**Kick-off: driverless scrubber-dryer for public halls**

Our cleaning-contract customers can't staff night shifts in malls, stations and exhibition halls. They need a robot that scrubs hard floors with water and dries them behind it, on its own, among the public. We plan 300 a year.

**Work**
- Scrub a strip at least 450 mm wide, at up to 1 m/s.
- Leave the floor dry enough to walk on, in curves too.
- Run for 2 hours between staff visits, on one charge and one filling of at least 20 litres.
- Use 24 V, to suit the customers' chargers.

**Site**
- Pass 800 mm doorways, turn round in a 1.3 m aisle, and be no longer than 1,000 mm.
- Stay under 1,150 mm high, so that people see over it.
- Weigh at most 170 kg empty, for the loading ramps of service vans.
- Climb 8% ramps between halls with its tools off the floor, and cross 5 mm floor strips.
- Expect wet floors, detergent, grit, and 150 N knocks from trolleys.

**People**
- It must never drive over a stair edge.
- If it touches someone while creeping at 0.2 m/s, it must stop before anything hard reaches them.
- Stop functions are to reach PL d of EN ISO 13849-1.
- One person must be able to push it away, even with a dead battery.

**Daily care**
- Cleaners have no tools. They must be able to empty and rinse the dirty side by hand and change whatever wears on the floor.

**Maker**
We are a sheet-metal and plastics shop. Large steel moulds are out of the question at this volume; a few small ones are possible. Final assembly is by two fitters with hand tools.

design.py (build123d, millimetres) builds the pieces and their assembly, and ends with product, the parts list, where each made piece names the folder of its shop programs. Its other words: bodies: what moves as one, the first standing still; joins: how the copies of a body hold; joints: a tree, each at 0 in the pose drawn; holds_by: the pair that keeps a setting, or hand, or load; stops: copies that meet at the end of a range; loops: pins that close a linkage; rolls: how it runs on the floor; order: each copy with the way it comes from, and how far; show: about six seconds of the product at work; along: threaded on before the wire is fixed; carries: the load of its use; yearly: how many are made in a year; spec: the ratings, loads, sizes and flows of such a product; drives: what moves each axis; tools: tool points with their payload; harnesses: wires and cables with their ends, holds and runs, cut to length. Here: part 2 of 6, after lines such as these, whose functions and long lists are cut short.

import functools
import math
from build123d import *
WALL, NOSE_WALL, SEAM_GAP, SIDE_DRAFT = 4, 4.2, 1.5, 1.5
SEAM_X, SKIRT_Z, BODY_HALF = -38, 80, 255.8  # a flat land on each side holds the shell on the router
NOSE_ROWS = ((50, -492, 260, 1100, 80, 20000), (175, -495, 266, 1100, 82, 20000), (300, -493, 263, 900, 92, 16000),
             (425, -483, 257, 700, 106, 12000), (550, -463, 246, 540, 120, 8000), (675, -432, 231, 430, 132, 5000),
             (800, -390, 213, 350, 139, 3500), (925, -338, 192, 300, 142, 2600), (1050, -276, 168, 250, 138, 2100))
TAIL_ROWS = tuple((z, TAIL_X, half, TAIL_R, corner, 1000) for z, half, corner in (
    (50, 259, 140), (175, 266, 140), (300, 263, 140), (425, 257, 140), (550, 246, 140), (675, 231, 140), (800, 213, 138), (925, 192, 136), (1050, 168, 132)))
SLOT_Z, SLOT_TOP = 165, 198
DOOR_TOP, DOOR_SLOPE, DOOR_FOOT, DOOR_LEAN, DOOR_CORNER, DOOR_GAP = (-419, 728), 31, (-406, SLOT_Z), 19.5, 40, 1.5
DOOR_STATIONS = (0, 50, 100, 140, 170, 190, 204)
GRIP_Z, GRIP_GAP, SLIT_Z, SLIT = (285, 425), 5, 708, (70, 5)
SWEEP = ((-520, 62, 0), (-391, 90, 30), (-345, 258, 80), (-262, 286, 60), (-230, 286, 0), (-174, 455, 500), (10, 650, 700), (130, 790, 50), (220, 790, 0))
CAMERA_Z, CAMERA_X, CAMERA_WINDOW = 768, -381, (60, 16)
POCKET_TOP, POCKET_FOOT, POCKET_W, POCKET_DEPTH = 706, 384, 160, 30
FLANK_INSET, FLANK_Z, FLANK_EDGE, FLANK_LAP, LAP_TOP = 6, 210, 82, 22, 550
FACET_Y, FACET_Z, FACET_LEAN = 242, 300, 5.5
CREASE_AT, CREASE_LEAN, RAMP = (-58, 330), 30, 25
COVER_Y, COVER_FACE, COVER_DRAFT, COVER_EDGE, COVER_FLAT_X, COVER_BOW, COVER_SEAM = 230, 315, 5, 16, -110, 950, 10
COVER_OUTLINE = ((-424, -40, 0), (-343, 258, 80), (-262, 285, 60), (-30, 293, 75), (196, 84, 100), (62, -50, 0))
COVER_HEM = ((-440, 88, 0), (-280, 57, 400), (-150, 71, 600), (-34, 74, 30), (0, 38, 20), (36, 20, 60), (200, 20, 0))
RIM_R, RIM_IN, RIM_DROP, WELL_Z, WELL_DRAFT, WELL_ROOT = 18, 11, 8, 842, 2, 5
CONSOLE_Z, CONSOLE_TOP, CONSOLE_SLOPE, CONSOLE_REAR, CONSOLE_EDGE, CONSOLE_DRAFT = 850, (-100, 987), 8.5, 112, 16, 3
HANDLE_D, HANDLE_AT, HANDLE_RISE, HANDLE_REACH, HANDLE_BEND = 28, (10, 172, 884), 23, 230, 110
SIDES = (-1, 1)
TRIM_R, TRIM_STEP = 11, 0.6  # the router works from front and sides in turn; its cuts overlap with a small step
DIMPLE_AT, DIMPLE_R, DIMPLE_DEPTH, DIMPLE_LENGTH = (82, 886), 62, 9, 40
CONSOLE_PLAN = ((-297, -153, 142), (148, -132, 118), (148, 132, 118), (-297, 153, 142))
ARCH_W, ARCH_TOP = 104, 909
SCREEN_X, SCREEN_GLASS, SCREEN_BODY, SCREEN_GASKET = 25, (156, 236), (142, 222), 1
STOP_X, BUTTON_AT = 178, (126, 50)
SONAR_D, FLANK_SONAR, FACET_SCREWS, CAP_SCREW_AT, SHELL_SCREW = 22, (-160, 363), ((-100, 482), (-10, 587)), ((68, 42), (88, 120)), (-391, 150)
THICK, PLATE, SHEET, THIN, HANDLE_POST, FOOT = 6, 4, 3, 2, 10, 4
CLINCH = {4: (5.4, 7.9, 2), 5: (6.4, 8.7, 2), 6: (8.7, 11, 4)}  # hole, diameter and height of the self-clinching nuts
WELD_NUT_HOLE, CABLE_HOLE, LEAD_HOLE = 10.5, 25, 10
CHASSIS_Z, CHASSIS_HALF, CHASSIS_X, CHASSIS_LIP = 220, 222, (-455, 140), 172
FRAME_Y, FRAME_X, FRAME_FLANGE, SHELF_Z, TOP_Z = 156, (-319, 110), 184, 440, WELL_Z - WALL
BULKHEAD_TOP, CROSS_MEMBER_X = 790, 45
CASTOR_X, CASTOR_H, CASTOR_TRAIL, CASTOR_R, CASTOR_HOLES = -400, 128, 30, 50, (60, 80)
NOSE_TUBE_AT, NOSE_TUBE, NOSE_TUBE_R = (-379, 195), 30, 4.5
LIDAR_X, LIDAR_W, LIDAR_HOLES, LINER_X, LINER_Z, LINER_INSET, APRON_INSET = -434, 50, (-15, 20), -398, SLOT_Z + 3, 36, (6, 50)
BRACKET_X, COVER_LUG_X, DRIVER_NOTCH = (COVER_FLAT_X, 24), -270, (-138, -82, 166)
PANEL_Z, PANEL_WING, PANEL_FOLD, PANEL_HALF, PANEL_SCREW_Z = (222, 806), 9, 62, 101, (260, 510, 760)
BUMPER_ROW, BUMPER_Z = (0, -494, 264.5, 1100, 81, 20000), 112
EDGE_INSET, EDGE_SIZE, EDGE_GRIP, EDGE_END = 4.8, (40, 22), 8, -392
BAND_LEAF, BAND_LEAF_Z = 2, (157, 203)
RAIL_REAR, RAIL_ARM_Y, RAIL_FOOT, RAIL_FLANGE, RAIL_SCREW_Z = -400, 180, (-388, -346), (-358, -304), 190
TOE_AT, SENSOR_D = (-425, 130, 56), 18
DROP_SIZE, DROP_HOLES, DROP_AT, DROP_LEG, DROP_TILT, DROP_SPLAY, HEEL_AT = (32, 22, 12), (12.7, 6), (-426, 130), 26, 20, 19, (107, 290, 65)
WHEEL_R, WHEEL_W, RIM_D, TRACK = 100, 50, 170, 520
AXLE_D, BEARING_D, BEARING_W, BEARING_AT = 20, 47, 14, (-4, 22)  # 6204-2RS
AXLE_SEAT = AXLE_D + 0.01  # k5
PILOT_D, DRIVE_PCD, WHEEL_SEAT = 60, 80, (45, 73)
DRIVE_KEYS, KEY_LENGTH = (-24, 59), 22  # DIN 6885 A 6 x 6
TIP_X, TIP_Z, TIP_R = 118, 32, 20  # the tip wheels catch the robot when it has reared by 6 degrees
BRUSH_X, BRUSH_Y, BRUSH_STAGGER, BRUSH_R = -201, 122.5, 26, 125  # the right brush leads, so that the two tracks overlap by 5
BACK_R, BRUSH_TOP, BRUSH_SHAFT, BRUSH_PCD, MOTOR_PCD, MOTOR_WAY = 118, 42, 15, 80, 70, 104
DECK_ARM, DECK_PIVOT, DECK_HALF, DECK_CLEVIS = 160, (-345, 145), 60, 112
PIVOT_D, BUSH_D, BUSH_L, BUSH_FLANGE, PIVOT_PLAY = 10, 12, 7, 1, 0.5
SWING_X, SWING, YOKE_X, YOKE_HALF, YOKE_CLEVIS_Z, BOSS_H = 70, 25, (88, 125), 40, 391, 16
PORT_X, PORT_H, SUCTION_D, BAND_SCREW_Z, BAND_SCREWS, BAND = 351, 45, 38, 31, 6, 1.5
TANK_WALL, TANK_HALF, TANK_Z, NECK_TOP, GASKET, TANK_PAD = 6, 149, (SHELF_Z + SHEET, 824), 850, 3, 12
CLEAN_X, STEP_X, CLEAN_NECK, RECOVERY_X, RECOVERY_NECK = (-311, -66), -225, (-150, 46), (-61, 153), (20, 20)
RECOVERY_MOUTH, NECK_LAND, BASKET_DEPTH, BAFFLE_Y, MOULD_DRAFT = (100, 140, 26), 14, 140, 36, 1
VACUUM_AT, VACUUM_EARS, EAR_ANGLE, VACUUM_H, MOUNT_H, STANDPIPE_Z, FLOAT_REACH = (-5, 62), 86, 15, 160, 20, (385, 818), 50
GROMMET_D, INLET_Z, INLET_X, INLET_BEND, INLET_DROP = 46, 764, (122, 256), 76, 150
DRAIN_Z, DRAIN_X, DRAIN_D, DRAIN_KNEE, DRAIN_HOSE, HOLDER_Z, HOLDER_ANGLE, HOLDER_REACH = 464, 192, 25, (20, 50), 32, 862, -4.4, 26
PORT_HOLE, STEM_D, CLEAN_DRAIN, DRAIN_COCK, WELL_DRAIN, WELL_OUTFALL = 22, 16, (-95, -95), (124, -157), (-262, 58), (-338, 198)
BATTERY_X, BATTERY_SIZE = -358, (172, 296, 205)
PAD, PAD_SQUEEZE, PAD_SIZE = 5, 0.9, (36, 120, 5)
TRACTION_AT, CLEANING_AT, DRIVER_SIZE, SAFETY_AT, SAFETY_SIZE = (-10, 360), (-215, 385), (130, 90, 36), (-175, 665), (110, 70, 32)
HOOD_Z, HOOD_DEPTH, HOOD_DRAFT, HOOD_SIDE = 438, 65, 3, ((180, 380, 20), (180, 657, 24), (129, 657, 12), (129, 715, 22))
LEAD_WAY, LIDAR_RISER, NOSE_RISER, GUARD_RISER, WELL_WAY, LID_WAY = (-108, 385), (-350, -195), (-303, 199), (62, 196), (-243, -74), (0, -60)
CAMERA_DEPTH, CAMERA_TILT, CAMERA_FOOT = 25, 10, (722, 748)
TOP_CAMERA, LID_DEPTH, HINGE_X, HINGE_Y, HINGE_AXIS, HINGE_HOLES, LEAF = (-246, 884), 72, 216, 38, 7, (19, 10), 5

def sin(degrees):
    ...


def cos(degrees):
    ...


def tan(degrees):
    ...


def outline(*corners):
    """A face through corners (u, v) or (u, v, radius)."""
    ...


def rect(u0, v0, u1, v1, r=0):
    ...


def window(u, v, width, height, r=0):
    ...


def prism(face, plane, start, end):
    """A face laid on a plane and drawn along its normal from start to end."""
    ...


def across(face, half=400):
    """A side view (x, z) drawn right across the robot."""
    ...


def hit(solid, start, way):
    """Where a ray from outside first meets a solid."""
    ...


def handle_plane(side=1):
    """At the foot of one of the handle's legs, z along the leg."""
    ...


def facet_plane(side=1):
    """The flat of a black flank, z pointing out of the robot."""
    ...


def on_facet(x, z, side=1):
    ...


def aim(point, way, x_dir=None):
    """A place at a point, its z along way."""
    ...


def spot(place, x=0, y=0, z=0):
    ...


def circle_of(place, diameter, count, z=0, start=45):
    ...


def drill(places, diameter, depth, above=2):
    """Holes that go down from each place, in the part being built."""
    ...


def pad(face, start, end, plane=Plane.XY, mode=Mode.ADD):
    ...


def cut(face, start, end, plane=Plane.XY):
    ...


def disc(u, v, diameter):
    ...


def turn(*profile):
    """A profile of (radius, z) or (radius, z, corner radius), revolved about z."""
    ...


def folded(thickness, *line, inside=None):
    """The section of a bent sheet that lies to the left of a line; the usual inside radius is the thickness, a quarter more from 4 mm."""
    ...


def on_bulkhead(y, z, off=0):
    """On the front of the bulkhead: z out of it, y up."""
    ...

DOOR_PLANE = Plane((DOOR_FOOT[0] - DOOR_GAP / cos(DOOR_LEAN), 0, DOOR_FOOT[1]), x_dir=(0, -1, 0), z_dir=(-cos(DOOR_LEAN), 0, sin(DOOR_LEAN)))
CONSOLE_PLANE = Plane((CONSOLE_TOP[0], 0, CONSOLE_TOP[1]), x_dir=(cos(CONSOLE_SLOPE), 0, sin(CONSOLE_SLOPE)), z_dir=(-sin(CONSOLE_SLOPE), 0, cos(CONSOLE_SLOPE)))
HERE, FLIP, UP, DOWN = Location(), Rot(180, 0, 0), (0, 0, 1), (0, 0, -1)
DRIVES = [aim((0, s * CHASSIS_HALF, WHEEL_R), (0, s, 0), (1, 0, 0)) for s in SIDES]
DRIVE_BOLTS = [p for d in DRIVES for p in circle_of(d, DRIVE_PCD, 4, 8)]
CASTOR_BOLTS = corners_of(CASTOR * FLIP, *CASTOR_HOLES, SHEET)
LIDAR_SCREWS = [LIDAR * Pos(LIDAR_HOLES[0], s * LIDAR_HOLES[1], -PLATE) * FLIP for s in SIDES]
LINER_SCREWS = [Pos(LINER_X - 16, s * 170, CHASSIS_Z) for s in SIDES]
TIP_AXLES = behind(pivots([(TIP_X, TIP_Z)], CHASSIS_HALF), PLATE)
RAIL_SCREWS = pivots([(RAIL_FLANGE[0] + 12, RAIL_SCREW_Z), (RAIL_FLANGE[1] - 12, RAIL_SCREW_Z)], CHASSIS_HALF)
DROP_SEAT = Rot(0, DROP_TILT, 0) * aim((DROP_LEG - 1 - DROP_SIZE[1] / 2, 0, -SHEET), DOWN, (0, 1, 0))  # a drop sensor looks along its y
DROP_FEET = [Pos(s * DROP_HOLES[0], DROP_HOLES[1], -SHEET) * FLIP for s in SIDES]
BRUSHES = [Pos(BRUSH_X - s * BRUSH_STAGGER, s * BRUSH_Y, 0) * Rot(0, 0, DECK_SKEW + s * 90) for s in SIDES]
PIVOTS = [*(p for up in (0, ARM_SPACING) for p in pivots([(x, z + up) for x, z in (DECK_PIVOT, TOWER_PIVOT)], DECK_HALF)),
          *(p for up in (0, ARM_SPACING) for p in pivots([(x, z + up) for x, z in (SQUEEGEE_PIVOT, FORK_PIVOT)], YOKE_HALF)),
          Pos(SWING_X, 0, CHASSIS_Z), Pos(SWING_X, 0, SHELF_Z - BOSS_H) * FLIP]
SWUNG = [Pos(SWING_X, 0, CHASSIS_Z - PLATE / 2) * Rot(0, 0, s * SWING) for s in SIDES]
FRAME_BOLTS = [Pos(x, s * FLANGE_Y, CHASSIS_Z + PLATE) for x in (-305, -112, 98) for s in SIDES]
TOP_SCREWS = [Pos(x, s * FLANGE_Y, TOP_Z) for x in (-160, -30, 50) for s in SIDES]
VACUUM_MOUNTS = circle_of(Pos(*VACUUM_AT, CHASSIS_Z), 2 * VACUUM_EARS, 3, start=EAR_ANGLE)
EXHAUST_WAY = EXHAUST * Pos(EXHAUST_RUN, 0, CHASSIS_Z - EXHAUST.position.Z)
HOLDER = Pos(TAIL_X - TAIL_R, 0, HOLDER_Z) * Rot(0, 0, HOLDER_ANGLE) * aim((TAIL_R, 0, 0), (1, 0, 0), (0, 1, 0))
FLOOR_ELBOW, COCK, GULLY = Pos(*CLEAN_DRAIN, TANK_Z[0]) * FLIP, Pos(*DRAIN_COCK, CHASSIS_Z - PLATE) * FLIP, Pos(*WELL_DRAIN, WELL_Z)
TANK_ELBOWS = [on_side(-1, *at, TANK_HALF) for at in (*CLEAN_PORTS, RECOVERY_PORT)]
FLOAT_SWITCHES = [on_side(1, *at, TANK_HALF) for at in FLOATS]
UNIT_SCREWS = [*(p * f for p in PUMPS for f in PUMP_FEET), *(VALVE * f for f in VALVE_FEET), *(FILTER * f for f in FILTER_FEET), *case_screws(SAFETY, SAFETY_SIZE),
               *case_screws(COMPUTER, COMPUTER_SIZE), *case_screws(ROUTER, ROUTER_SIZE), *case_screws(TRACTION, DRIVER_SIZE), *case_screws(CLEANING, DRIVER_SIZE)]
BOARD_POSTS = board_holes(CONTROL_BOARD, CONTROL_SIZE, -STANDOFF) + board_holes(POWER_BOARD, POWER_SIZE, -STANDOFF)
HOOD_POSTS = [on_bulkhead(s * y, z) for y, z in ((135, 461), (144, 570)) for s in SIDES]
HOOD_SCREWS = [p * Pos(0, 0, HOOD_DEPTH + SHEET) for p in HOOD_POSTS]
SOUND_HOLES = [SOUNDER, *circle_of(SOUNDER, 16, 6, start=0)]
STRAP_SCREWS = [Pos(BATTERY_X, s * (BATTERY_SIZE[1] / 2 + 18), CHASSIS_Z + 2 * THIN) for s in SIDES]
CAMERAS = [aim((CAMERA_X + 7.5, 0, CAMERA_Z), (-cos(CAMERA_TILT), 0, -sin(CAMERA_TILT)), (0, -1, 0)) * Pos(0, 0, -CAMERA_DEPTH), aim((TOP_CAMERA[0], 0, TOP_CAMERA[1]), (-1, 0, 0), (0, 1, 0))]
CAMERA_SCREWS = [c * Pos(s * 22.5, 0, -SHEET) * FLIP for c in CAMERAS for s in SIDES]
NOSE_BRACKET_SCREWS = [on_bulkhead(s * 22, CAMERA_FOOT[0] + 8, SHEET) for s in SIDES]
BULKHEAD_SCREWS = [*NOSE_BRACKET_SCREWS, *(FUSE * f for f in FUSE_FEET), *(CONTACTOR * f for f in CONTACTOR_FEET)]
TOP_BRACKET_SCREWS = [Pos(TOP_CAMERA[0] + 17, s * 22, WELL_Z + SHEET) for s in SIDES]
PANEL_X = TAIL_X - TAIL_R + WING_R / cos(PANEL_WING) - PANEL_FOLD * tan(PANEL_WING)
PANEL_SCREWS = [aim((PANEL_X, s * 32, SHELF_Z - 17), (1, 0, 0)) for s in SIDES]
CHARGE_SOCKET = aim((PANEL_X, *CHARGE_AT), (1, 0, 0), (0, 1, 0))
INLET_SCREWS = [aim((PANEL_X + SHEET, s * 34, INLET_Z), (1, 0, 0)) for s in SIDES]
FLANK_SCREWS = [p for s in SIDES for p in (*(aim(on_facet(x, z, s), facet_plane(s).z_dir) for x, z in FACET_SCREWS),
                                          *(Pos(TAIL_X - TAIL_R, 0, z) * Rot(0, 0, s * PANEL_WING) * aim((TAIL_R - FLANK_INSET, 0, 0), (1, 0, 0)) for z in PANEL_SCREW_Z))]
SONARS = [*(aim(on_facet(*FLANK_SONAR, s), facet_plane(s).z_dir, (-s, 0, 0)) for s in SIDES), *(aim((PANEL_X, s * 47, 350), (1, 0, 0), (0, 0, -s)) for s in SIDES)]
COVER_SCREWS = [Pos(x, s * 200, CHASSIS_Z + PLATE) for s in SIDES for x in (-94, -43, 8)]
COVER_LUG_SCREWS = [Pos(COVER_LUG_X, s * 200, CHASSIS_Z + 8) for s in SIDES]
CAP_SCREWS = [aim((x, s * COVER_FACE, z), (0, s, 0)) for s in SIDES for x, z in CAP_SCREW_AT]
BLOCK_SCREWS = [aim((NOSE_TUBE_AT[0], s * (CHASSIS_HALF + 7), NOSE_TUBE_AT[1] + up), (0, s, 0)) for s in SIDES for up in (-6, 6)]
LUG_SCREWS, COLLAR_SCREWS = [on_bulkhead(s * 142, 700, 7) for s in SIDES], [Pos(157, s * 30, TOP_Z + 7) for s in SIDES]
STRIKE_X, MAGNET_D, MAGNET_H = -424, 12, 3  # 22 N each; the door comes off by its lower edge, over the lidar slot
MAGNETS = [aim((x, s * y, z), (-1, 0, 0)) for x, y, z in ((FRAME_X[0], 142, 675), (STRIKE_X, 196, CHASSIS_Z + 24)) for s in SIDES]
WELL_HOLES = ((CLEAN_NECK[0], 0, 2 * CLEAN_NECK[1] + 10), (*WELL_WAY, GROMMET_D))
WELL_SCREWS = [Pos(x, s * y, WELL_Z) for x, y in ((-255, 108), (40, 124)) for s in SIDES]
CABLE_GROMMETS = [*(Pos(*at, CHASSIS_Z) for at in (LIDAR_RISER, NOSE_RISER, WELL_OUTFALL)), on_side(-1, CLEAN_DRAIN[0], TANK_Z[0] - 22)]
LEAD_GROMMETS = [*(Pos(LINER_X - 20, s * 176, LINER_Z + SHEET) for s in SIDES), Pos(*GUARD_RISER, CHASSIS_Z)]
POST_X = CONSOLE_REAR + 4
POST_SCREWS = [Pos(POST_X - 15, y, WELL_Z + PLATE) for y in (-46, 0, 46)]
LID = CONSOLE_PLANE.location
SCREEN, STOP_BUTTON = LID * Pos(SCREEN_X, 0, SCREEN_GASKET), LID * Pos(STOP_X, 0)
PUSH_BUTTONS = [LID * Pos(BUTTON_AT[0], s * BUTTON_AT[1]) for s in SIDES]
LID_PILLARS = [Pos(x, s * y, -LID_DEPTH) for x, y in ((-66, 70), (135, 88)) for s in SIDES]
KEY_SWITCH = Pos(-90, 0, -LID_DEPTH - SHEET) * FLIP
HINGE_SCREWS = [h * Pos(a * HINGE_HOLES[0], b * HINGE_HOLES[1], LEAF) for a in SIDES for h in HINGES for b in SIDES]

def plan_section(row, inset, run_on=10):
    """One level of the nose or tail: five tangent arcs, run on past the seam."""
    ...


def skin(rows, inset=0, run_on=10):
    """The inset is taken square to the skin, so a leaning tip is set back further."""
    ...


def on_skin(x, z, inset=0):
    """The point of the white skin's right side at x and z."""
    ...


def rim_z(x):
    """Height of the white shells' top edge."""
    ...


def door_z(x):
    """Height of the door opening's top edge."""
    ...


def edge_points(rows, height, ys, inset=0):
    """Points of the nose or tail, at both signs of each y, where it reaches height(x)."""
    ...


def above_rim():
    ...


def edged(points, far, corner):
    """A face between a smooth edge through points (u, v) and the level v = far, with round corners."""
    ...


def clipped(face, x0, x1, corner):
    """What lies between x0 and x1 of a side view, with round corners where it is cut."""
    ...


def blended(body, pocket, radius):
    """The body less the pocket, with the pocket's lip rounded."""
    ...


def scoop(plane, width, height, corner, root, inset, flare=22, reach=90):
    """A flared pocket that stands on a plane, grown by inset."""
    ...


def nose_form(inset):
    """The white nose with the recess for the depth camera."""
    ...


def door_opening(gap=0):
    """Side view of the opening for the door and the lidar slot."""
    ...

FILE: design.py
@functools.cache
def front_shell_trims():
    """What the router takes away: (seen from the front, seen from the side)."""
    rim = edged([(p.Y, p.Z) for p in edge_points(NOSE_ROWS, rim_z, (0, 45, 90, 125, 150, 172))], 1300, TRIM_R)
    door = edged([(p.Y, p.Z) for p in edge_points(NOSE_ROWS, door_z, DOOR_STATIONS)], 400, TRIM_R)
    lower = outline((-243, SLOT_Z, TRIM_R), (243, SLOT_Z, TRIM_R), (234, 400, 600), (200, 640, TRIM_R), (-200, 640, TRIM_R), (-234, 400, 600))
    side = (door_opening() & outline((-474, 100), (-200, 100), (-200, 800), (-345, 800), (-450, 420, 900))).faces()[0]
    side = side.fillet_2d(TRIM_R, [side.vertices().sort_by(Axis.X)[0], side.vertices().sort_by(Axis.Y)[-1]])
    grip = outline(*((DOOR_FOOT[0] + (z - SLOT_Z) * tan(DOOR_LEAN) + dx, z, TRIM_R) for z, dx in zip((*GRIP_Z, *GRIP_Z[::-1]), (GRIP_GAP, GRIP_GAP, -26, -26))))
    return ([rim, door, lower],
            [Pos(0, -TRIM_STEP) * clipped(above_rim(), -315, 150, TRIM_R), Pos(0, -TRIM_STEP) * side, grip, outline(*SWEEP, (900, SWEEP[-1][1]), (900, -700), (-520, -700))])


def camera_window():
    return window(0, CAMERA_Z, *CAMERA_WINDOW, 7)


def make_front_shell():
    front, side = front_shell_trims()
    with BuildPart() as shell:
        add(nose_form(0))
        add(nose_form(NOSE_WALL), mode=Mode.SUBTRACT)
        add(across(outline((-600, SKIRT_Z), (SEAM_X - SEAM_GAP, SKIRT_Z), (SEAM_X - SEAM_GAP, 1000), (-600, 1000)), BODY_HALF), mode=Mode.INTERSECT)
        for face in side:
            add(across(face), mode=Mode.SUBTRACT)
        for face in (*front, camera_window()):
            add(prism(face, Plane.YZ, -600, -100), mode=Mode.SUBTRACT)
        drill(shell_screws(), 4.5, 8)
    return shell.part


@functools.cache
def pocket_plane():
    """The floor of the door's pocket: deep at the head, shallow at the foot."""
    head, foot = (hit(skin(NOSE_ROWS), (-900, 0, z), (1, 0, 0)) + Vector(depth, 0, 0) for z, depth in ((POCKET_TOP - 20, POCKET_DEPTH), (POCKET_FOOT, 7)))
    return Plane((head + foot) / 2, x_dir=(0, -1, 0), z_dir=Vector(0, -1, 0).cross(head - foot)), (head - foot).length


@functools.cache
def door_form(inset):
    floor, length = pocket_plane()
    return DOOR_PLANE.to_local_coords(blended(skin(NOSE_ROWS, inset), scoop(floor, POCKET_W - 16, length, 20, 4, inset, flare=20), 8 - inset))


@functools.cache
def door_outline():
    """Seen along the pull; at the shoulders the door's inner edge follows the opening."""
    corner = door_opening(DOOR_GAP).edges().filter_by(GeomType.CIRCLE).sort_by(Axis.Y)[-1]
    shoulder = [*(Vector(x, door_z(x) - DOOR_GAP / cos(DOOR_SLOPE)) for x in range(-385, -290, 15)), *sorted(corner.positions([k / 4 for k in range(5)]), key=lambda p: -p.Y)[:-1]]
    top = [*(p - Vector(0, 0, DOOR_GAP) for p in edge_points(NOSE_ROWS, door_z, DOOR_STATIONS[:3], WALL)[2:]), *(on_skin(p.X, p.Y, WALL) for p in shoulder)]
    foot = [hit(skin(NOSE_ROWS), (-900, y, SLOT_TOP), (1, 0, 0)) for y in (0, 70, 140, 185, 215, 236, 248)]
    curves = []
    for points, run_out in ((top, ((1.6, -12), (6, -23), (14, -32))), (foot, ((2, 12), (7, 23), (15, 32)))):
        flat = [Vector(p.Y, DOOR_PLANE.to_local_coords(p).Y) for p in points]
        flat += [flat[-1] + Vector(step) for step in run_out]
        curves.append([*(Vector(-p.X, p.Y) for p in flat[:0:-1]), *flat])
    sides = [Wire.make_polygon([curves[0][k], Vector(s * 500, curves[0][k].Y - 250), Vector(s * 500, curves[1][k].Y), curves[1][k]], close=False) for k, s in ((0, -1), (-1, 1))]
    return Face(Wire([*(Edge.make_spline(c) for c in curves), *sides[0].edges(), *sides[1].edges()]))


def door_slit():
    """Lets the sounder be heard."""
    return window(0, DOOR_PLANE.to_local_coords(hit(skin(NOSE_ROWS), (-900, 0, SLIT_Z), (1, 0, 0))).Y, *SLIT, 2.2)


def make_front_door():
    with BuildPart() as door:
        add(door_form(0))
        add(door_form(WALL), mode=Mode.SUBTRACT)
        add(prism(door_outline(), Plane.XY, 0, 300), mode=Mode.INTERSECT)
        add(prism(door_slit(), Plane.XY, 0, 300), mode=Mode.SUBTRACT)
    return door.part


@functools.cache
def collar_form(inset):
    """The white tail with a hollow round each leg of the handle."""
    spot = on_skin(*DIMPLE_AT)
    out = skin(TAIL_ROWS).faces().sort_by_distance(spot)[0].normal_at(spot)
    with BuildPart(mode=Mode.PRIVATE) as hollow:
        with BuildSketch(Plane.XZ):
            SlotCenterToCenter(DIMPLE_LENGTH, 2 * (DIMPLE_R + inset), rotation=90)
            split(bisect_by=Plane.YZ)
        revolve(axis=Axis.Z)
    up = (Vector(0, 0, 1) - out * out.Z).normalized()
    right = Plane(spot + out * (DIMPLE_R - DIMPLE_DEPTH), x_dir=out, z_dir=up) * hollow.part.solid()
    return blended(blended(skin(TAIL_ROWS, inset), right, 14 - inset), right.mirror(Plane.XZ), 14 - inset)


@functools.cache
def collar_trims():
    """What the router takes away: (seen from the rear, seen from the side)."""
    hem = SWEEP[-1][1] + TRIM_STEP
    rim = edged([(p.Y, p.Z - 1.5) for p in edge_points(TAIL_ROWS, rim_z, (0, 35, 70, 100, 125, 143))], 1300, TRIM_R)
    return ([rim, outline((-160, 200, TRIM_R), (160, 200, TRIM_R), (160, hem, TRIM_R), (-160, hem, TRIM_R))],
            [Pos(0, -TRIM_STEP) * clipped(above_rim(), -300, 160, TRIM_R), outline(*SWEEP[4:-1], (168, SWEEP[-1][1], TRIM_R), (168, 200), (-230, 200))])


def make_rear_collar():
    rear, side = collar_trims()
    with BuildPart() as collar:
        add(collar_form(0))
        add(collar_form(WALL), mode=Mode.SUBTRACT)
        add(across(rect(SEAM_X, 606, 300, 1040)), mode=Mode.INTERSECT)
        for face in side:
            add(across(face), mode=Mode.SUBTRACT)
        for face in rear:
            add(prism(face, Plane.YZ, 50, 300), mode=Mode.SUBTRACT)
        for s in SIDES:
            add(Solid.make_cylinder(HANDLE_D / 2 + 1, 200, handle_plane(s)), mode=Mode.SUBTRACT)
        drill([HOLDER], 4.5, 8)
    return collar.part


@functools.cache
def flank_form(inset):
    """The right flank: a flat that runs out from under the white shell, a swept ramp, and the round rear corner."""
    facet, up = facet_plane(), Vector(0, -sin(FACET_LEAN), cos(FACET_LEAN))
    back = Vector(1, 0, 0) * cos(CREASE_LEAN) - up * sin(CREASE_LEAN)
    section = Plane(on_facet(*CREASE_AT), x_dir=back, z_dir=back.cross(facet.z_dir))
    foot = inset * tan(RAMP / 2)
    hollow = prism(outline((-900, -inset), (foot, -inset, 40 + inset), (foot + 300, 300 * tan(RAMP) - inset), (-900, 200)), section, -900, 900)
    return blended(skin(TAIL_ROWS, FLANK_INSET + inset, 240), hollow, 24 - inset)


def flank_outline():
    """It tucks under the front shell and stops short of the collar, so that it slides back and lifts off."""
    (x0, z0, r0), (x1, z1, r1), (x2, z2, r2) = SWEEP[5:8]
    step = x0 + (x1 - x0) * (LAP_TOP - z0) / (z1 - z0)
    return outline((SWEEP[4][0] - FLANK_LAP, 287), (-29, 294.5, 76), (400, -102), (400, z2 + 80), (x2 - 6, z2 - 9, r2), (x1 + SEAM_GAP, z1, r1),
                   (step + SEAM_GAP, LAP_TOP, 20), (step - FLANK_LAP, LAP_TOP, 20), (x0 - FLANK_LAP, z0, r0))


@functools.cache
def make_right_flank():
    with BuildPart() as cover:
        add(flank_form(0))
        add(flank_form(WALL), mode=Mode.SUBTRACT)
        add(prism(rect(FLANK_EDGE, FLANK_Z, 400, SWEEP[-1][1] - SEAM_GAP), Plane.YZ, -400, 400), mode=Mode.INTERSECT)
        add(across(flank_outline(), 500), mode=Mode.INTERSECT)
        drill(FLANK_SCREWS, 5.5, 8)
        drill(SONARS[:2], SONAR_D + 0.5, 8)
    return cover.part


def mirrored(part):
    with BuildPart() as other:
        add(part.mirror(Plane.XZ))
    return other.part


def make_left_flank():
    return mirrored(make_right_flank())


@functools.cache
def wheel_cover_form(inset):
    """The right wheel cover and its cap in one: a drafted outline under a face that bows in toward the nose."""
    face, bow, past = COVER_FACE - inset, COVER_BOW - inset, 10 + inset
    with BuildPart(mode=Mode.PRIVATE) as form:
        with BuildSketch(Plane.XZ.offset(past - COVER_Y)):
            add(outline(*COVER_OUTLINE))
            offset(amount=past * tan(COVER_DRAFT) - inset, kind=Kind.INTERSECTION)
        extrude(amount=-130, taper=COVER_DRAFT)
        with BuildSketch(Plane.XY.offset(-100)):
            with BuildLine():
                front = CenterArc((COVER_FLAT_X, COVER_FACE - COVER_BOW), bow, 90, 22)
                Polyline(front @ 0, (300, face), (300, 200), ((front @ 1).X, 200), front @ 1)
            make_face()
        extrude(amount=500, mode=Mode.INTERSECT)
        split(bisect_by=Plane.XY.offset(5 - inset))
        crown = [f for f in form.faces() if f.normal_at().Y > 0.9]
        lips = [e for f in crown for e in f.edges() if e.center().Z > 6 and abs(e.center().X - COVER_FLAT_X) > 0.1]
        fillet(lips, COVER_EDGE - inset)
    return form.part.solid()


def wheel_cover_hem():
    return outline(*COVER_HEM, (200, -300), (-440, -300))


def wheel_cover(x0, x1):
    with BuildPart() as cover:
        add(wheel_cover_form(0))
        add(wheel_cover_form(WALL), mode=Mode.SUBTRACT)
        add(prism(outline((x0, COVER_Y), (x1, COVER_Y), (x1, 400), (x0, 400)), Plane.XY, -10, 400), mode=Mode.INTERSECT)
        add(across(wheel_cover_hem()), mode=Mode.SUBTRACT)
        drill(CAP_SCREWS, 5.5, 8)
    return cover.part


@functools.cache
def make_right_wheel_cover():
    return wheel_cover(-500, COVER_SEAM - 1)


def make_left_wheel_cover():
    return mirrored(make_right_wheel_cover())


@functools.cache
def make_right_wheel_cap():
    return wheel_cover(COVER_SEAM + 1, 300)


def make_left_wheel_cap():
    return mirrored(make_right_wheel_cap())


@functools.cache
def rim_stations(count=18):
    """Points round the white shells' top edge, each with the level direction that points inward."""
    half, centre = [], Vector(-55, 0, 0)
    for k in range(count + 1):
        way, z = Vector(1.35 * cos(180 * k / count), sin(180 * k / count)).normalized(), 940
        for _ in range(3):
            spots = [p for rows in (NOSE_ROWS, TAIL_ROWS) for p, _ in skin(rows).find_intersection_points(Axis(centre + Vector(0, 0, z), way))]
            p = max(spots, key=lambda q: q.dot(way))
            z = rim_z(p.X)
        half.append(Vector(p.X, p.Y, z))
    run = [Vector(half[1].X, -half[1].Y, half[1].Z), *half, Vector(half[-2].X, -half[-2].Y, half[-2].Z)]
    return [(p, Vector(0, 0, 1).cross(after - before).normalized()) for before, p, after in zip(run, run[1:], run[2:])]


def rim_curve(inward, rise=0, level=None):
    """The right half of a curve that follows the top edge, or lies under it at a level, drawn in by the well's draft."""
    points = [p + n * inward + Vector(0, 0, rise) for p, n in rim_stations()]
    if level is not None:
        points = [Vector(q.X, q.Y, level) + n * ((q.Z - level) * tan(WELL_DRAFT) * bool(inward)) for q, (_, n) in zip(points, rim_stations())]
    ways = [Vector(0, points[1].Y, 0), Vector(0, -points[-2].Y, 0)]
    return Edge.make_spline(points, ways, parameters=list(range(len(points))), scale=False)


def both_halves(edge):
    return Face(Wire([edge, edge.mirror(Plane.XZ)]))


def rim_faces(inset, edge=0):
    """One side of the rim, from edge inward: its outer curve, the right halves of roll and well wall, and the floor."""
    r = RIM_R - inset
    start = math.degrees(math.asin((edge - RIM_IN) / r))
    rolls = [(RIM_IN + r * sin(a), r * cos(a) - RIM_DROP) for a in (start + (90 - WELL_DRAFT - start) * k / 8 for k in range(9))]
    (inward, rise), root = rolls[-1], WELL_ROOT + inset
    roll, cove = [rim_curve(*place) for place in rolls], [rim_curve(inward + root * (1 - cos(a)), rise, WELL_Z + WELL_ROOT - root * sin(a)) for a in range(0, 91, 18)]
    wall = [Shell.make_loft([Wire([c]) for c in roll]).face(), Face.make_surface_from_curves(roll[-1], cove[0]), Shell.make_loft([Wire([c]) for c in cove]).face()]
    return roll[0], wall, both_halves(cove[-1])


def rim_blank():
    (top_edge, top, floor), (under_edge, under, ceiling) = rim_faces(0), rim_faces(WALL)
    right = [*top, *under, Face.make_surface_from_curves(top_edge, under_edge)]
    return Solid(Shell([*right, *(f.mirror(Plane.XZ) for f in right), floor, ceiling])).fix()


def make_top_rim():
    with BuildPart() as rim:
        add(rim_blank())
        for x, y, d in WELL_HOLES:
            drill([Pos(x, y, WELL_Z)], d, 8)
        cut(recovery_mouth(NECK_LAND + 5), TOP_Z - 1, WELL_Z + 1)
        drill([GULLY], PORT_HOLE, 8)
        drill([*WELL_SCREWS, *POST_SCREWS, *TOP_BRACKET_SCREWS], 6, 12)
    return rim.part


@functools.cache
def console_form(inset):
    past = 10 + inset
    with BuildPart(mode=Mode.PRIVATE) as form:
        with BuildSketch(Plane.XY.offset(CONSOLE_Z - past)):
            add(outline(*CONSOLE_PLAN))
            offset(amount=past * tan(CONSOLE_DRAFT) - inset)
        extrude(amount=220, taper=CONSOLE_DRAFT)
        split(bisect_by=CONSOLE_PLANE.offset(-inset), keep=Keep.BOTTOM)
        fillet(form.faces().sort_by(Axis.Z)[-1].edges(), CONSOLE_EDGE - inset)
    return form.part.solid()


def console_arch():
    return outline((-ARCH_W / 2 - 30, 700), (ARCH_W / 2 + 30, 700), (ARCH_W / 2 - 10, ARCH_TOP, 36), (10 - ARCH_W / 2, ARCH_TOP, 36))


def screen_window():
    return window((SCREEN * Pos(0, 0, -WALL / 2)).position.X, 0, SCREEN_BODY[0] + 3, SCREEN_BODY[1] + 2, 6.5)


def make_console():
    with BuildPart() as console:
        add(console_form(0))
        add(console_form(WALL), mode=Mode.SUBTRACT)
        add(across(outline((-400, CONSOLE_Z), (CONSOLE_REAR, CONSOLE_Z), (CONSOLE_REAR, 1100), (-400, 1100))), mode=Mode.INTERSECT)
        add(prism(console_arch(), Plane.YZ, -400, -200), mode=Mode.SUBTRACT)
        add(prism(screen_window(), Plane.XY, 940, 1100), mode=Mode.SUBTRACT)
        drill([STOP_BUTTON], 22.3, 8)
        drill(PUSH_BUTTONS, 19.2, 8)
        drill(HINGE_SCREWS, 4.5, 14)
    return console.part


def make_handle():
    half = HANDLE_AT[1]
    with BuildPart() as handle:
        with BuildLine():
            FilletPolyline((0, -half), (HANDLE_REACH, -half), (HANDLE_REACH, half), (0, half), radius=HANDLE_BEND)
        with BuildSketch(Plane((0, -half, 0), z_dir=(1, 0, 0))):
            Circle(HANDLE_D / 2)
            Circle(HANDLE_D / 2 - 2, mode=Mode.SUBTRACT)
        sweep()
    return handle.part


def make_handle_plug():
    with BuildPart() as plug:
        turn((5, -3), (HANDLE_D / 2, -3), (HANDLE_D / 2, 0), (HANDLE_D / 2 - 2.1, 0), (HANDLE_D / 2 - 2.1, 19), (HANDLE_D / 2 - 3.1, 20), (5, 20))
    return plug.part


def make_handle_post():
    with BuildPart() as post:
        foot = (HANDLE_AT[2] - TOP_Z - (3 + HANDLE_POST) * sin(HANDLE_RISE)) / cos(HANDLE_RISE)
        pad(outline((-14, -foot), (14, -foot), (14, 15, 10), (-14, 15, 10)), -3 - HANDLE_POST, -3)
        drill([HERE], 10.5, 14)
    return post.part


@functools.cache
def shell_screws():
    at = on_skin(*SHELL_SCREW)
    out = skin(NOSE_ROWS).faces().sort_by_distance(at)[0].normal_at(at)
    return [aim((at.X, s * at.Y, at.Z), (out.X, s * out.Y, out.Z)) for s in SIDES]


GLUE_LINE = 0.2


@functools.cache
def make_right_shell_block():
    """A foot on the chassis, and a leaf down to the boss that the bumper band is screwed to: it gives 1 mm to 4 N from the front, and is stiff sideways."""
    (x, z), (low, high), foot = SHELL_SCREW, BAND_LEAF_Z, NOSE_TUBE_AT[0]
    front, back, sole = x - 6, x - 6 + BAND_LEAF, NOSE_TUBE_AT[1] - 13
    with BuildPart() as block:
        pad(outline((front, z - 7, 3), (x + 7, z - 7, 3), (x + 7, low, 3), (back, low, 3), (back, high, 3), (foot - 8, high, 3), (foot - 8, sole, 3), (foot + 8, sole, 3),
                    (foot + 8, high + 6, 3), (front, high + 6, 3)), -300, -CHASSIS_HALF, Plane.XZ)
        cut(rect(front, CHASSIS_HALF, foot - 8, CHASSIS_HALF + 2), low + 8, high + 6)
        add(skin(NOSE_ROWS, NOSE_WALL + 0.05), mode=Mode.INTERSECT)
        cut(rect(front, CHASSIS_HALF + 25, foot + 8, 300), low + 3, high + 6)
        drill(BLOCK_SCREWS, 4.5, 8)
        drill(BLOCK_SCREWS, 9, 0, 40)
        drill(shell_screws(), 3.4, 22)
    return block.part


def make_left_shell_block():
    return mirrored(make_right_shell_block())


@functools.cache
def make_right_shell_lug():
    (x, y, z), back = LUG_SCREWS[1].position, FRAME_X[0]
    with BuildPart() as lug:
        pad(outline((back, y - 8), (back, 240), (x - 20, 240), (x - 20, y + 24), (x, y + 7, 3), (x, y - 8)), z - 10, z + 18)
        add(skin(NOSE_ROWS, NOSE_WALL + GLUE_LINE), mode=Mode.INTERSECT)
        drill(LUG_SCREWS, 5, 8)
    return lug.part


def make_left_shell_lug():
    return mirrored(make_right_shell_lug())


def make_collar_lug():
    x = COLLAR_SCREWS[0].position.X
    with BuildPart() as lug:
        add(across(outline((x - 7, TOP_Z), (200, TOP_Z), (200, TOP_Z + 36), (x + 8, TOP_Z + 36), (x + 8, TOP_Z + 7, 2), (x - 7, TOP_Z + 7)), 56))
        add(skin(TAIL_ROWS, WALL + GLUE_LINE), mode=Mode.INTERSECT)
        drill(COLLAR_SCREWS, 6, 8)
        drill([HOLDER], 3.4, 16)
    return lug.part


def door_post(magnet, foot=None):
    """Bonded to the door; it holds a magnet, and the lower ones stand on the chassis."""
    x, y, z = magnet.position
    with BuildPart() as post:
        pad(rect(y - 9, foot or z - 9, y + 9, z + 9, 3), -520, x - 0.5, Plane.YZ)
        add(skin(NOSE_ROWS, WALL + GLUE_LINE), mode=Mode.INTERSECT)
        drill([magnet], MAGNET_D + 0.3, 0, MAGNET_H)
        drill([magnet], 7, 0, 150)
    return post.part


@functools.cache
def make_right_door_post():
    return door_post(MAGNETS[1])


def make_left_door_post():
    return mirrored(make_right_door_post())


@functools.cache
def make_right_door_foot():
    return door_post(MAGNETS[3], CHASSIS_Z)


def make_left_door_foot():
    return mirrored(make_right_door_foot())


def make_door_strike():
    with BuildPart() as strike:
        pad(outline((-14, 0), (14, 0), (14, 38, 4), (-14, 38, 4)), 0, PLATE, Plane.YZ)
    return strike.part


@functools.cache
def make_right_cover_bracket():
    face, top, (front, rear) = COVER_FACE - WALL, CHASSIS_Z + PLATE, BRACKET_X
    with BuildPart() as bracket:
        pad(folded(PLATE, (face, 28), (face, top), (FRAME_FLANGE + 2, top), inside=7.5), front, 110, Plane.YZ)
        add(across(outline((front, 240), (front, 140, 10), (-20, 100, 30), (48, 28, 8), (84, 28, 8), (104, 128, 15), (rear, 196), (rear, 240))), mode=Mode.INTERSECT)
        drill(COVER_SCREWS, 6.6, 5)
        drill(CAP_SCREWS, CLINCH[5][0], 9)
    return bracket.part


def make_left_cover_bracket():
    return mirrored(make_right_cover_bracket())


@functools.cache
def make_right_cover_lug():
    """Bonded into the wheel cover's nose, and screwed to the chassis."""
    x, y, z = COVER_LUG_SCREWS[1].position
    with BuildPart() as lug:
        pad(outline((y + 20, CHASSIS_Z), (330, CHASSIS_Z), (330, z + 28), (280, z + 28), (y + 20, z)), x - 15, x + 15, Plane.YZ)
        add(wheel_cover_form(WALL + GLUE_LINE), mode=Mode.INTERSECT)
        pad(outline((x - 15, y - 12, 6), (x + 15, y - 12, 6), (x + 15, y + 20), (x - 15, y + 20)), CHASSIS_Z, z)
        drill(COVER_LUG_SCREWS, 7, 9)
    return lug.part


def make_left_cover_lug():
    return mirrored(make_right_cover_lug())


@functools.cache
def hood_form(inset):
    past = 10 + inset
    with BuildPart(mode=Mode.PRIVATE) as form:
        with BuildSketch(Plane(on_bulkhead(0, 0, -past))):
            add(outline(*HOOD_SIDE, *((-y, z, r) for y, z, r in HOOD_SIDE[::-1])))
            offset(amount=past * tan(HOOD_DRAFT) - inset)
        extrude(amount=past + HOOD_DEPTH + SHEET - inset, taper=HOOD_DRAFT)
        fillet(form.faces().sort_by(Axis.X)[0].edges(), 9 - inset)
    return form.part.solid()


def make_electrics_hood():
    """Keeps fingers, tools and spray off the boards, the fuse and the contactor; the battery closes it from below."""
    with BuildPart() as hood:
        add(hood_form(0))
        add(hood_form(SHEET), mode=Mode.SUBTRACT)
        add(across(rect(-500, HOOD_Z, FRAME_X[0] - 0.5, 800)), mode=Mode.INTERSECT)
        drill(HOOD_SCREWS + SOUND_HOLES, 5, 5)
    return hood.part


# ---------------------------------------------------------------- chassis and frame
def make_chassis():
    (front, rear), low, heel = CHASSIS_X, WHEEL_R - 56, TIP_Z - 12
    tongue = YOKE_X[0] - SWING_X - 2
    near, far = (spot(SWUNG[1], x, YOKE_HALF + 2) for x in (tongue, 120))
    with BuildPart() as chassis:
        pad(folded(PLATE, (CHASSIS_HALF, heel), (CHASSIS_HALF, CHASSIS_Z), (-CHASSIS_HALF, CHASSIS_Z), (-CHASSIS_HALF, heel)), front, rear, Plane.YZ)
        add(across(outline((-500, 0), (-500, CHASSIS_LIP), (-110, CHASSIS_LIP, 20), (-52, low, 20), (55, low, 30), (TIP_X - 12, heel, 20), (TIP_X + 13, heel, 10),
                           (TIP_X + 13, TIP_Z + 14, 20), (75, 125, 30), (75, 208), (200, 208), (200, 0))), mode=Mode.SUBTRACT)
        for s in SIDES:
            cut(outline((front, s * 170), (-440, s * 210), (LINER_X, s * 210), (LINER_X, s * 230), (front, s * 230)), 0, 300)
            cut(outline((rear, s * 160), (105, s * 208), (75, s * 208, 3), (75, s * 230), (rear, s * 230)), 200, 300)
        # ways for the brush motors, the deck's arm, the yoke and the drives' leads
        for brush, s in zip(BRUSHES, SIDES):
            cut(window(brush.position.X, s * 90, MOTOR_WAY, 180, 30), 200, 300)
        cut(rect(-322, -72, BRUSH_X + 50, 72, 10), 200, 300)
        cut(outline((SWING_X + tongue / cos(SWING), 0, tongue), (near.X, -near.Y, 3), (far.X, -far.Y), (far.X, far.Y), (near.X, near.Y, 3)), 200, 300)
        drill([Pos(TRACTION_AT[0] + s * 28, FRAME_Y - 10, CHASSIS_Z) for s in SIDES], 40, 5)
        drill(CABLE_GROMMETS[:3], CABLE_HOLE, 5)
        drill(LEAD_GROMMETS[2:], LEAD_HOLE, 5)
        drill([EXHAUST_WAY], GROMMET_D, 5)
        drill([COCK], 18, 5)
        drill(DRIVES, PILOT_D + 0.3, 5)
        drill(DRIVE_BOLTS, 9, 14)
        drill([PIVOTS[16], *TIP_AXLES], 8.1, 5)
        drill(FRAME_BOLTS, WELD_NUT_HOLE, 10)
        drill([*VACUUM_MOUNTS, *STRAP_SCREWS, *COVER_SCREWS, *COVER_LUG_SCREWS], CLINCH[6][0], 13)
        drill(RAIL_SCREWS, 6.6, 5)
        drill(BLOCK_SCREWS, 4, 12)
        drill(LINER_SCREWS, 5.5, 5)
    return chassis.part


def make_cross_member():
    """Ties the chassis' cheeks together behind the drives."""
    half, top = CHASSIS_HALF - PLATE, CHASSIS_Z - PLATE
    side = ((half - 7, top, 0), (half, top - 7, 0), (half, top - 78, 0), (half - 50, top - 78, 10), (half - 90, top - 50, 20))
    with BuildPart() as member:
        pad(outline(*side, *((-y, z, r) for y, z, r in side[::-1])), 0, PLATE, Plane.YZ)
    return member.part


def make_nose_tube():
    """Carries the castor's load, and its kick at a sill, from the nose bracket out to the chassis' lips."""
    half, bore = CHASSIS_HALF - PLATE, NOSE_TUBE - 2 * SHEET
    with BuildPart() as member:
        pad(window(0, 0, NOSE_TUBE, NOSE_TUBE, NOSE_TUBE_R), -half, half, Plane.XZ)
        cut(window(0, 0, bore, bore, NOSE_TUBE_R - SHEET), -half, half, Plane.XZ)
    return member.part


def make_nose_bracket():
    top, rear = CHASSIS_Z - PLATE, DECK_PIVOT[0] + 14
    back, seat, low = NOSE_TUBE_AT[0] + NOSE_TUBE / 2, NOSE_TUBE_AT[1] - NOSE_TUBE / 2, CASTOR_H + 18
    with BuildPart() as bracket:
        pad(folded(PLATE, (-DECK_HALF, top), (-DECK_HALF, CASTOR_H), (DECK_HALF, CASTOR_H), (DECK_HALF, top)), LIDAR_X - 22, rear, Plane.YZ)
        add(across(outline((-520, low), (LINER_X - 14, low, 10), (back - NOSE_TUBE, low + 18, 10), (back - NOSE_TUBE, seat), (back, seat, NOSE_TUBE_R), (back, 260), (-520, 260))), mode=Mode.SUBTRACT)
        drill(CASTOR_BOLTS, 9, 10)
        drill(LIDAR_SCREWS, 3.4, 5)
        drill(PIVOTS[:8], 8.1, 5)
    return bracket.part


def slot_plan(inset):
    return Pos(0, 0, -NOSE_ROWS[1][0]) * Face(plan_section(NOSE_ROWS[1], inset))


def make_slot_liner():
    """Floor and back of the lidar slot."""
    top = CHASSIS_Z - PLATE
    with BuildPart() as liner:
        add(across(folded(SHEET, (-500, LINER_Z), (LINER_X, LINER_Z), (LINER_X, top), (LINER_X - 26, top)), 243))
        pad(slot_plan(LINER_INSET), 100, 300, mode=Mode.INTERSECT)
        for s in SIDES:
            cut(window(-420, s * 240, 100, 100), top - 8, 300)
        cut(window(LIDAR_X - 15, 0, LIDAR_W + 33, LIDAR_W + 3, 4), 100, 180)
        drill(LINER_SCREWS, CLINCH[5][0], 8)
        drill(LEAD_GROMMETS[:2], LEAD_HOLE, 4)
        for hole, s in zip(LEAD_GROMMETS, SIDES):  # the drop sensors' leads are laid in from the side
            cut(window(hole.position.X, hole.position.Y + s * 30, 4, 60), LINER_Z, LINER_Z + SHEET)
    return liner.part


def make_slot_apron():
    """The soft front of the slot's floor on each side of the lidar: it folds away where the bumper band is pushed in."""
    with BuildPart() as apron:
        pad(slot_plan(APRON_INSET[0]), -THIN / 2, THIN / 2)
        cut(slot_plan(APRON_INSET[1]), -THIN, THIN)
        pad(rect(-600, LIDAR_W / 2 + 1.5, LINER_X - 7, 300), -THIN, THIN, mode=Mode.INTERSECT)
    return apron.part

def make_drop_bracket():
    with BuildPart() as bracket:
        add(across(folded(SHEET, (DROP_LEG * cos(DROP_TILT), -DROP_LEG * sin(DROP_TILT)), (0, 0), (-16, 0)), DROP_SIZE[0] / 2 + 2))
        drill([DROP_SEAT * f for f in DROP_FEET], 3.4, 4)
    return bracket.part


def make_heel_bracket():
    """Holds a drop sensor behind a tyre, inside the wheel cap."""
    _, y, z = HEEL_AT
    tip = y + DROP_SIZE[0] / 2 + 2
    with BuildPart() as bracket:
        pad(outline((CHASSIS_HALF, z - 12), (tip, z - 12, 3), (tip, z + 9, 3), (CHASSIS_HALF, z + 9)), -SHEET / 2, SHEET / 2, Plane.YZ)
        for s in SIDES:
            cut(disc(y + s * DROP_HOLES[0], z - DROP_HOLES[1], 3.4), -SHEET, SHEET, Plane.YZ)
    return bracket.part


def bumper_plan(inset):
    return (Face(plan_section(BUMPER_ROW, EDGE_INSET + inset)) & rect(-600, -300, EDGE_END, 300)).faces()[0]


def make_bumper_rail():
    """Hangs from the chassis' lips behind the nose tube; the safety edge clips on to its front."""
    (toe, heel), (front, rear), half, top = RAIL_FOOT, RAIL_FLANGE, CHASSIS_HALF - PLATE, RAIL_SCREW_Z + 12
    with BuildPart() as rail:
        pad(folded(PLATE, (-half, top), (-half, BUMPER_Z), (half, BUMPER_Z), (half, top)), toe, rear, Plane.YZ)
        add(across(outline((toe, BUMPER_Z), (heel, BUMPER_Z), (heel, BUMPER_Z + 16, 6), (rear, top - 32, 10), (rear, top, 4), (front, top, 4), (front, top - 32, 10), (toe, BUMPER_Z + 26, 10))), mode=Mode.INTERSECT)
        for face in (rect(EDGE_END, 14 - half, toe, half - 14), bumper_plan(EDGE_SIZE[0])):
            pad(face, BUMPER_Z, BUMPER_Z + PLATE)
        for face in (rect(RAIL_REAR, -RAIL_ARM_Y, 0, RAIL_ARM_Y, 30), disc(CASTOR_X, 0, 70)):
            cut(face, BUMPER_Z, BUMPER_Z + PLATE)
        drill(RAIL_SCREWS, CLINCH[6][0], 9)
    return rail.part


def make_sensor_bracket():
    top = BUMPER_Z - TOE_AT[2]
    with BuildPart() as bracket:
        pad(outline((-16, -16, 6), (16, -16, 6), (16, top), (-16, top)), -SHEET, 0)
        drill([HERE], SENSOR_D + 0.3, 4)
    return bracket.part


def driver_notch(side=1):
    """Lets a straight driver reach the handle's bolt."""
    front, rear, y = DRIVER_NOTCH
    cut(rect(front, side * y, rear, side * 230, 4), BULKHEAD_TOP, TOP_Z)


def frame_side(side):
    """As the right one lies; the left is its mirror with holes of its own."""
    (front, rear), top = FRAME_X, TOP_Z - THICK
    with BuildPart() as plate:
        pad(folded(PLATE, (FRAME_FLANGE, top), (FRAME_Y - PLATE, top), (FRAME_Y - PLATE, CHASSIS_Z), (FRAME_FLANGE, CHASSIS_Z)), front, rear, Plane.YZ)
        for opening in (window(BRUSH_X - side * BRUSH_STAGGER, 240, MOTOR_WAY, 130, 25), outline((front, BULKHEAD_TOP), (STEP_X, BULKHEAD_TOP, 10), (STEP_X, 900), (front, 900)), outline((rear, BULKHEAD_TOP), (66, 815), (66, 900), (rear, 900)),
                        rect(-75, 615, 80, 705, 20)):
            add(across(opening), mode=Mode.SUBTRACT)
        driver_notch()
        if side < 0:
            mirror(about=Plane.XZ, mode=Mode.REPLACE)
            drill(CABLE_GROMMETS[3:], CABLE_HOLE, 5)
        else:  # ways for the motors' leads and the well's hose
            for way in (window(TRACTION_AT[0], CHASSIS_Z, 110, 70, 15), window(*LEAD_WAY, 36, 76, 17), window(WELL_DRAIN[0], BULKHEAD_TOP, 40, 44, 15)):
                add(across(way), mode=Mode.SUBTRACT)
        drill(FRAME_BOLTS, 9, 5)
        drill(TOP_SCREWS, CLINCH[6][0], 11)
        drill(UNIT_SCREWS, 4, 9)
        drill([*TANK_ELBOWS, *FLOAT_SWITCHES], 30, 0, 10)
    return plate.part


def make_left_frame_side():
    return frame_side(-1)


def make_right_frame_side():
    return frame_side(1)


def make_tank_shelf():
    half, rear = FRAME_Y - PLATE, PANEL_X - SHEET
    with BuildPart() as shelf:
        add(across(folded(SHEET, (rear, SHELF_Z - 28), (rear, SHELF_Z + SHEET), (FRAME_X[0], SHELF_Z + SHEET)), half))
        for s in SIDES:
            cut(outline((200, s * 48), (150, s * 48, 3), (150, s * 100), (FRAME_X[1], s * half), (200, s * half)), 400, 450)
        drill([Pos(*at, SHELF_Z + SHEET) for at in (VACUUM_AT, CLEAN_DRAIN)], 62, 5)
        drill([Pos(SWING_X, 0, SHELF_Z + SHEET)], BUSH_D + 0.1, 5)
        drill(PANEL_SCREWS, CLINCH[5][0], 7)
    return shelf.part


def make_bulkhead():
    with BuildPart() as bulkhead:
        pad(rect(PLATE - FRAME_Y, SHELF_Z + SHEET, FRAME_Y - PLATE, BULKHEAD_TOP), FRAME_X[0], FRAME_X[0] + PLATE, Plane.YZ)
        drill(BOARD_POSTS, 3, 5)
        drill([*BULKHEAD_SCREWS, *LUG_SCREWS, *HOOD_POSTS], 4, 12)
    return bulkhead.part


def make_swing_boss():
    """Its spigot sits in a hole of the shelf, over the yoke's lower pivot; its pin enters the upper bush as the frame is lowered."""
    pin, spigot, tip, top = PIVOT_D / 2 - 0.03, BUSH_D / 2, -BUSH_L - 4, BOSS_H + SHEET - 0.5
    with BuildPart() as boss:
        turn((0, tip), (pin - 1.5, tip), (pin, tip + 2.5), (pin, 0), (10.5, 0), (11, 0.5), (11, BOSS_H), (spigot, BOSS_H), (spigot, top - 0.5), (spigot - 0.5, top), (0, top))
    return boss.part


def flank_tab(z):
    """Welded to a frame side; its tab lies under the flank's flat."""
    def under(height):
        return on_facet(0, height).Y - WALL / cos(FACET_LEAN), height
    with BuildPart() as tab:
        pad(folded(SHEET, (FRAME_Y, z - 17), under(z - 17), under(z + 10)), -12, 12, Plane.YZ)
        drill([aim(on_facet(0, z), facet_plane().z_dir)], CLINCH[5][0], 9)
    return tab.part


def make_lower_flank_tab():
    return flank_tab(FACET_SCREWS[0][1])


def make_upper_flank_tab():
    return flank_tab(FACET_SCREWS[1][1])


def make_top_plate():
    half = ((-310, 90, 30), (-235, 182, 20), (-20, 190, 20), (55, 190, 20), (166, 70, 30))
    with BuildPart() as plate:
        pad(outline(*half, *((x, -y, r) for x, y, r in half[::-1])), TOP_Z - THICK, TOP_Z)
        for x, y, d in WELL_HOLES:
            drill([Pos(x, y, TOP_Z)], d, 7)
        cut(recovery_mouth(NECK_LAND + 5), TOP_Z - THICK, TOP_Z)
        drill([GULLY], PORT_HOLE, 12)
        for s in SIDES:
            driver_notch(s)
        drill(TOP_SCREWS, 6.6, 7)
        drill([*WELL_SCREWS, *POST_SCREWS, *TOP_BRACKET_SCREWS, *COLLAR_SCREWS], 5, 16)
    return plate.part


def make_rear_panel():
    tip = PANEL_X - (PANEL_HALF - PANEL_FOLD) * tan(PANEL_WING)
    with BuildPart() as panel:
        pad(folded(SHEET, (tip, -PANEL_HALF), (PANEL_X, -PANEL_FOLD), (PANEL_X, PANEL_FOLD), (tip, PANEL_HALF)), *PANEL_Z)
        openings = [window(0, PANEL_Z[0], 106, 150, 20), disc(0, INLET_Z, SUCTION_D + 3), disc(0, DRAIN_Z, SUCTION_D + 8), *(window(0, z, 80, 6, 2.9) for z in range(620, 710, 14))]
        for opening in openings:
            cut(opening, 100, 200, Plane.YZ)
        for s in SIDES:
            cut(outline((s * 84, 766), (s * 84, 810), (s * 58, 810)), 120, 220, Plane.YZ.rotated((0, 0, s * PANEL_WING)))
        drill(PANEL_SCREWS, 5.5, 4)
        drill([*INLET_SCREWS, *FLANK_SCREWS], CLINCH[5][0], 9)
        drill([*SONARS[2:], CHARGE_SOCKET], SONAR_D + 0.5, 4)
    return panel.part


def make_battery_tray():
    half = BATTERY_SIZE[0] / 2 + 2 * THIN
    with BuildPart() as tray:
        add(across(folded(THIN, (-half, 11), (-half, 0), (half, 0), (half, 11)), BATTERY_SIZE[1] / 2 - 2))
        pad(window(0, 0, 40, BATTERY_SIZE[1] + 58, 4), 0, THIN)
        cut(rect(half - 12, BRUSH_Y - 35, half + 10, 200, 4), 0, 20)  # clears the right brush motor when the deck is up
        drill([Pos(0, p.position.Y, THIN) for p in STRAP_SCREWS], 6.6, 3)
    return tray.part


def make_battery_strap():
    half, top = BATTERY_SIZE[1] / 2 + 1, BATTERY_SIZE[2] + PAD - PAD_SQUEEZE
    with BuildPart() as strap:
        pad(folded(THIN, (-half - 28, 0), (-half, 0), (-half, top), (half, top), (half, 0), (half + 28, 0)), -20, 20, Plane.YZ)
        drill([Pos(0, p.position.Y, THIN) for p in STRAP_SCREWS], 6.6, 3)
    return strap.part


def make_rubber_pad():
    with BuildPart() as cushion:
        pad(window(0, 0, *PAD_SIZE), 0, PAD)
    return cushion.part


@functools.cache
def make_tank_pad():
    """Squeezed by a third, so that it takes up the 4 mm by which a moulded tank's height strays."""
    with BuildPart() as cushion:
        pad(window(0, 0, *PAD_SIZE), 0, TANK_PAD)
    return cushion.part


def make_screen_gasket():
    with BuildPart() as gasket:
        pad(window(0, 0, *SCREEN_GLASS, 8), 0, SCREEN_GASKET)
        cut(window(0, 0, SCREEN_BODY[0] + 1, SCREEN_BODY[1] + 1, 6), 0, SCREEN_GASKET)
    return gasket.part


def make_nose_camera_bracket():
    """Tilts the camera down as far as its recess allows: it sees the floor from 0.8 m ahead of the nose."""
    (foot, arm), top = CAMERA_FOOT, spot(CAMERAS[0], y=10, z=-SHEET)
    with BuildPart() as bracket:
        add(across(folded(SHEET, (FRAME_X[0], foot), (FRAME_X[0], arm), (top.X + (top.Z - arm) * tan(CAMERA_TILT), arm), (top.X, top.Z)), 32))
        drill(CAMERA_SCREWS[:2], 3.4, 4)
        drill(NOSE_BRACKET_SCREWS, 4.5, 4)
    return bracket.part


def make_top_camera_bracket():
    x, z = TOP_CAMERA
    with BuildPart() as bracket:
        add(across(folded(SHEET, (x, z + 10), (x, WELL_Z), (x + 27, WELL_Z)), 32))
        drill(CAMERA_SCREWS[2:], 3.4, 4)
        drill(TOP_BRACKET_SCREWS, 5.5, 4)
    return bracket.part


def make_hinge_post():
    def level(x):
        return x, CONSOLE_TOP[1] + (x - CONSOLE_TOP[0]) * tan(CONSOLE_SLOPE)
    with BuildPart() as post:
        add(across(folded(PLATE, level(POST_X + 25), level(POST_X), (POST_X, WELL_Z + PLATE), (POST_X - 22, WELL_Z + PLATE)), HINGE_Y + 18))
        drill(POST_SCREWS, 5.5, 5)
        drill(HINGE_SCREWS[4:], 4, 10)
    return post.part


def make_lid_floor():
    """In the lid's own frame; its return flange backs the hinges."""
    rear, floor = HINGE_X - 7, -LID_DEPTH - SHEET
    with BuildPart() as plate:
        add(across(folded(SHEET, (-135, floor), (rear - 12, floor), (rear, -WALL), (rear - 21, -WALL)), 125))
        half = ((-135, 75, 20), (-70, 122, 60), (115, 118, 40), (180, 70, 10), (180, HINGE_Y + 16, 0), (230, HINGE_Y + 16, 0))
        pad(outline(*half, *((x, -y, r) for x, y, r in half[::-1])), -100, 0, mode=Mode.INTERSECT)
        cut(window(STOP_X, 0, 40, 40, 8), -10, 0)
        cut(rect(-200, -200, -78, -52, 10), floor, floor + SHEET)  # room for the leads over the chimney
        drill(LID_PILLARS, 4.5, 4)
        drill([KEY_SWITCH], 22.3, 4)
        cut(window(*LID_WAY, 60, 30, 14), floor, floor + SHEET)
        drill([LID.inverse() * p for p in HINGE_SCREWS[:4]], CLINCH[4][0], 12)
    return plate.part


def make_lid_pillar():
    with BuildPart() as pillar:
        turn((1.7, 0), (9, 0), (9, LID_DEPTH - WALL), (0, LID_DEPTH - WALL), (0, 17), (1.7, 16))
    return pillar.part


# ---------------------------------------------------------------- drives
def keyway(width, reach, start, end):
    cut(rect(0, -width / 2, reach, width / 2), start, end)


def key_seat(width, length, floor, z):
    cut(window(0, z, width, length, width / 2), floor, 30, Plane.YZ)


def make_bearing_housing():
    seat, inner, outer = BEARING_D / 2 - 0.01, BEARING_AT[0] + BEARING_W, BEARING_AT[1]  # N7
    with BuildPart() as housing:
        turn((seat + 0.5, -7), (PILOT_D / 2 - 0.5, -7), (PILOT_D / 2, -6.5), (PILOT_D / 2, 0), (49, 0), (49, 8), (30, 8), (30, 43), (29, 44), (seat + 0.5, 44), (seat, 43.5),
             (seat, outer), (seat - 3, outer), (seat - 3, inner), (seat, inner), (seat, -6.5))
        drill(circle_of(HERE, DRIVE_PCD, 4, 8), 9, 9)
    return housing.part


def make_axle():
    r, (shoulder, end), collar = AXLE_D / 2, WHEEL_SEAT, BEARING_AT[1] + BEARING_W
    with BuildPart() as axle:
        turn((0, -38), (r - 1, -38), (r, -37), (r, -5.3), (r - 0.5, -5.3), (r - 0.5, -4), (AXLE_SEAT / 2, -4), (AXLE_SEAT / 2, collar), (12.5, collar), (12.5, shoulder - 0.5), (12, shoulder), (r, shoulder),
             (r, end - 1.5), (r - 1, end - 0.5), (4, end - 0.5), (4, end - 18.5), (3.4, end - 18.5), (3.4, end - 23.5), (0, end - 25.5))  # groove to DIN 471
        for z in DRIVE_KEYS:
            key_seat(6, KEY_LENGTH, r - 3.5, z)
    return axle.part
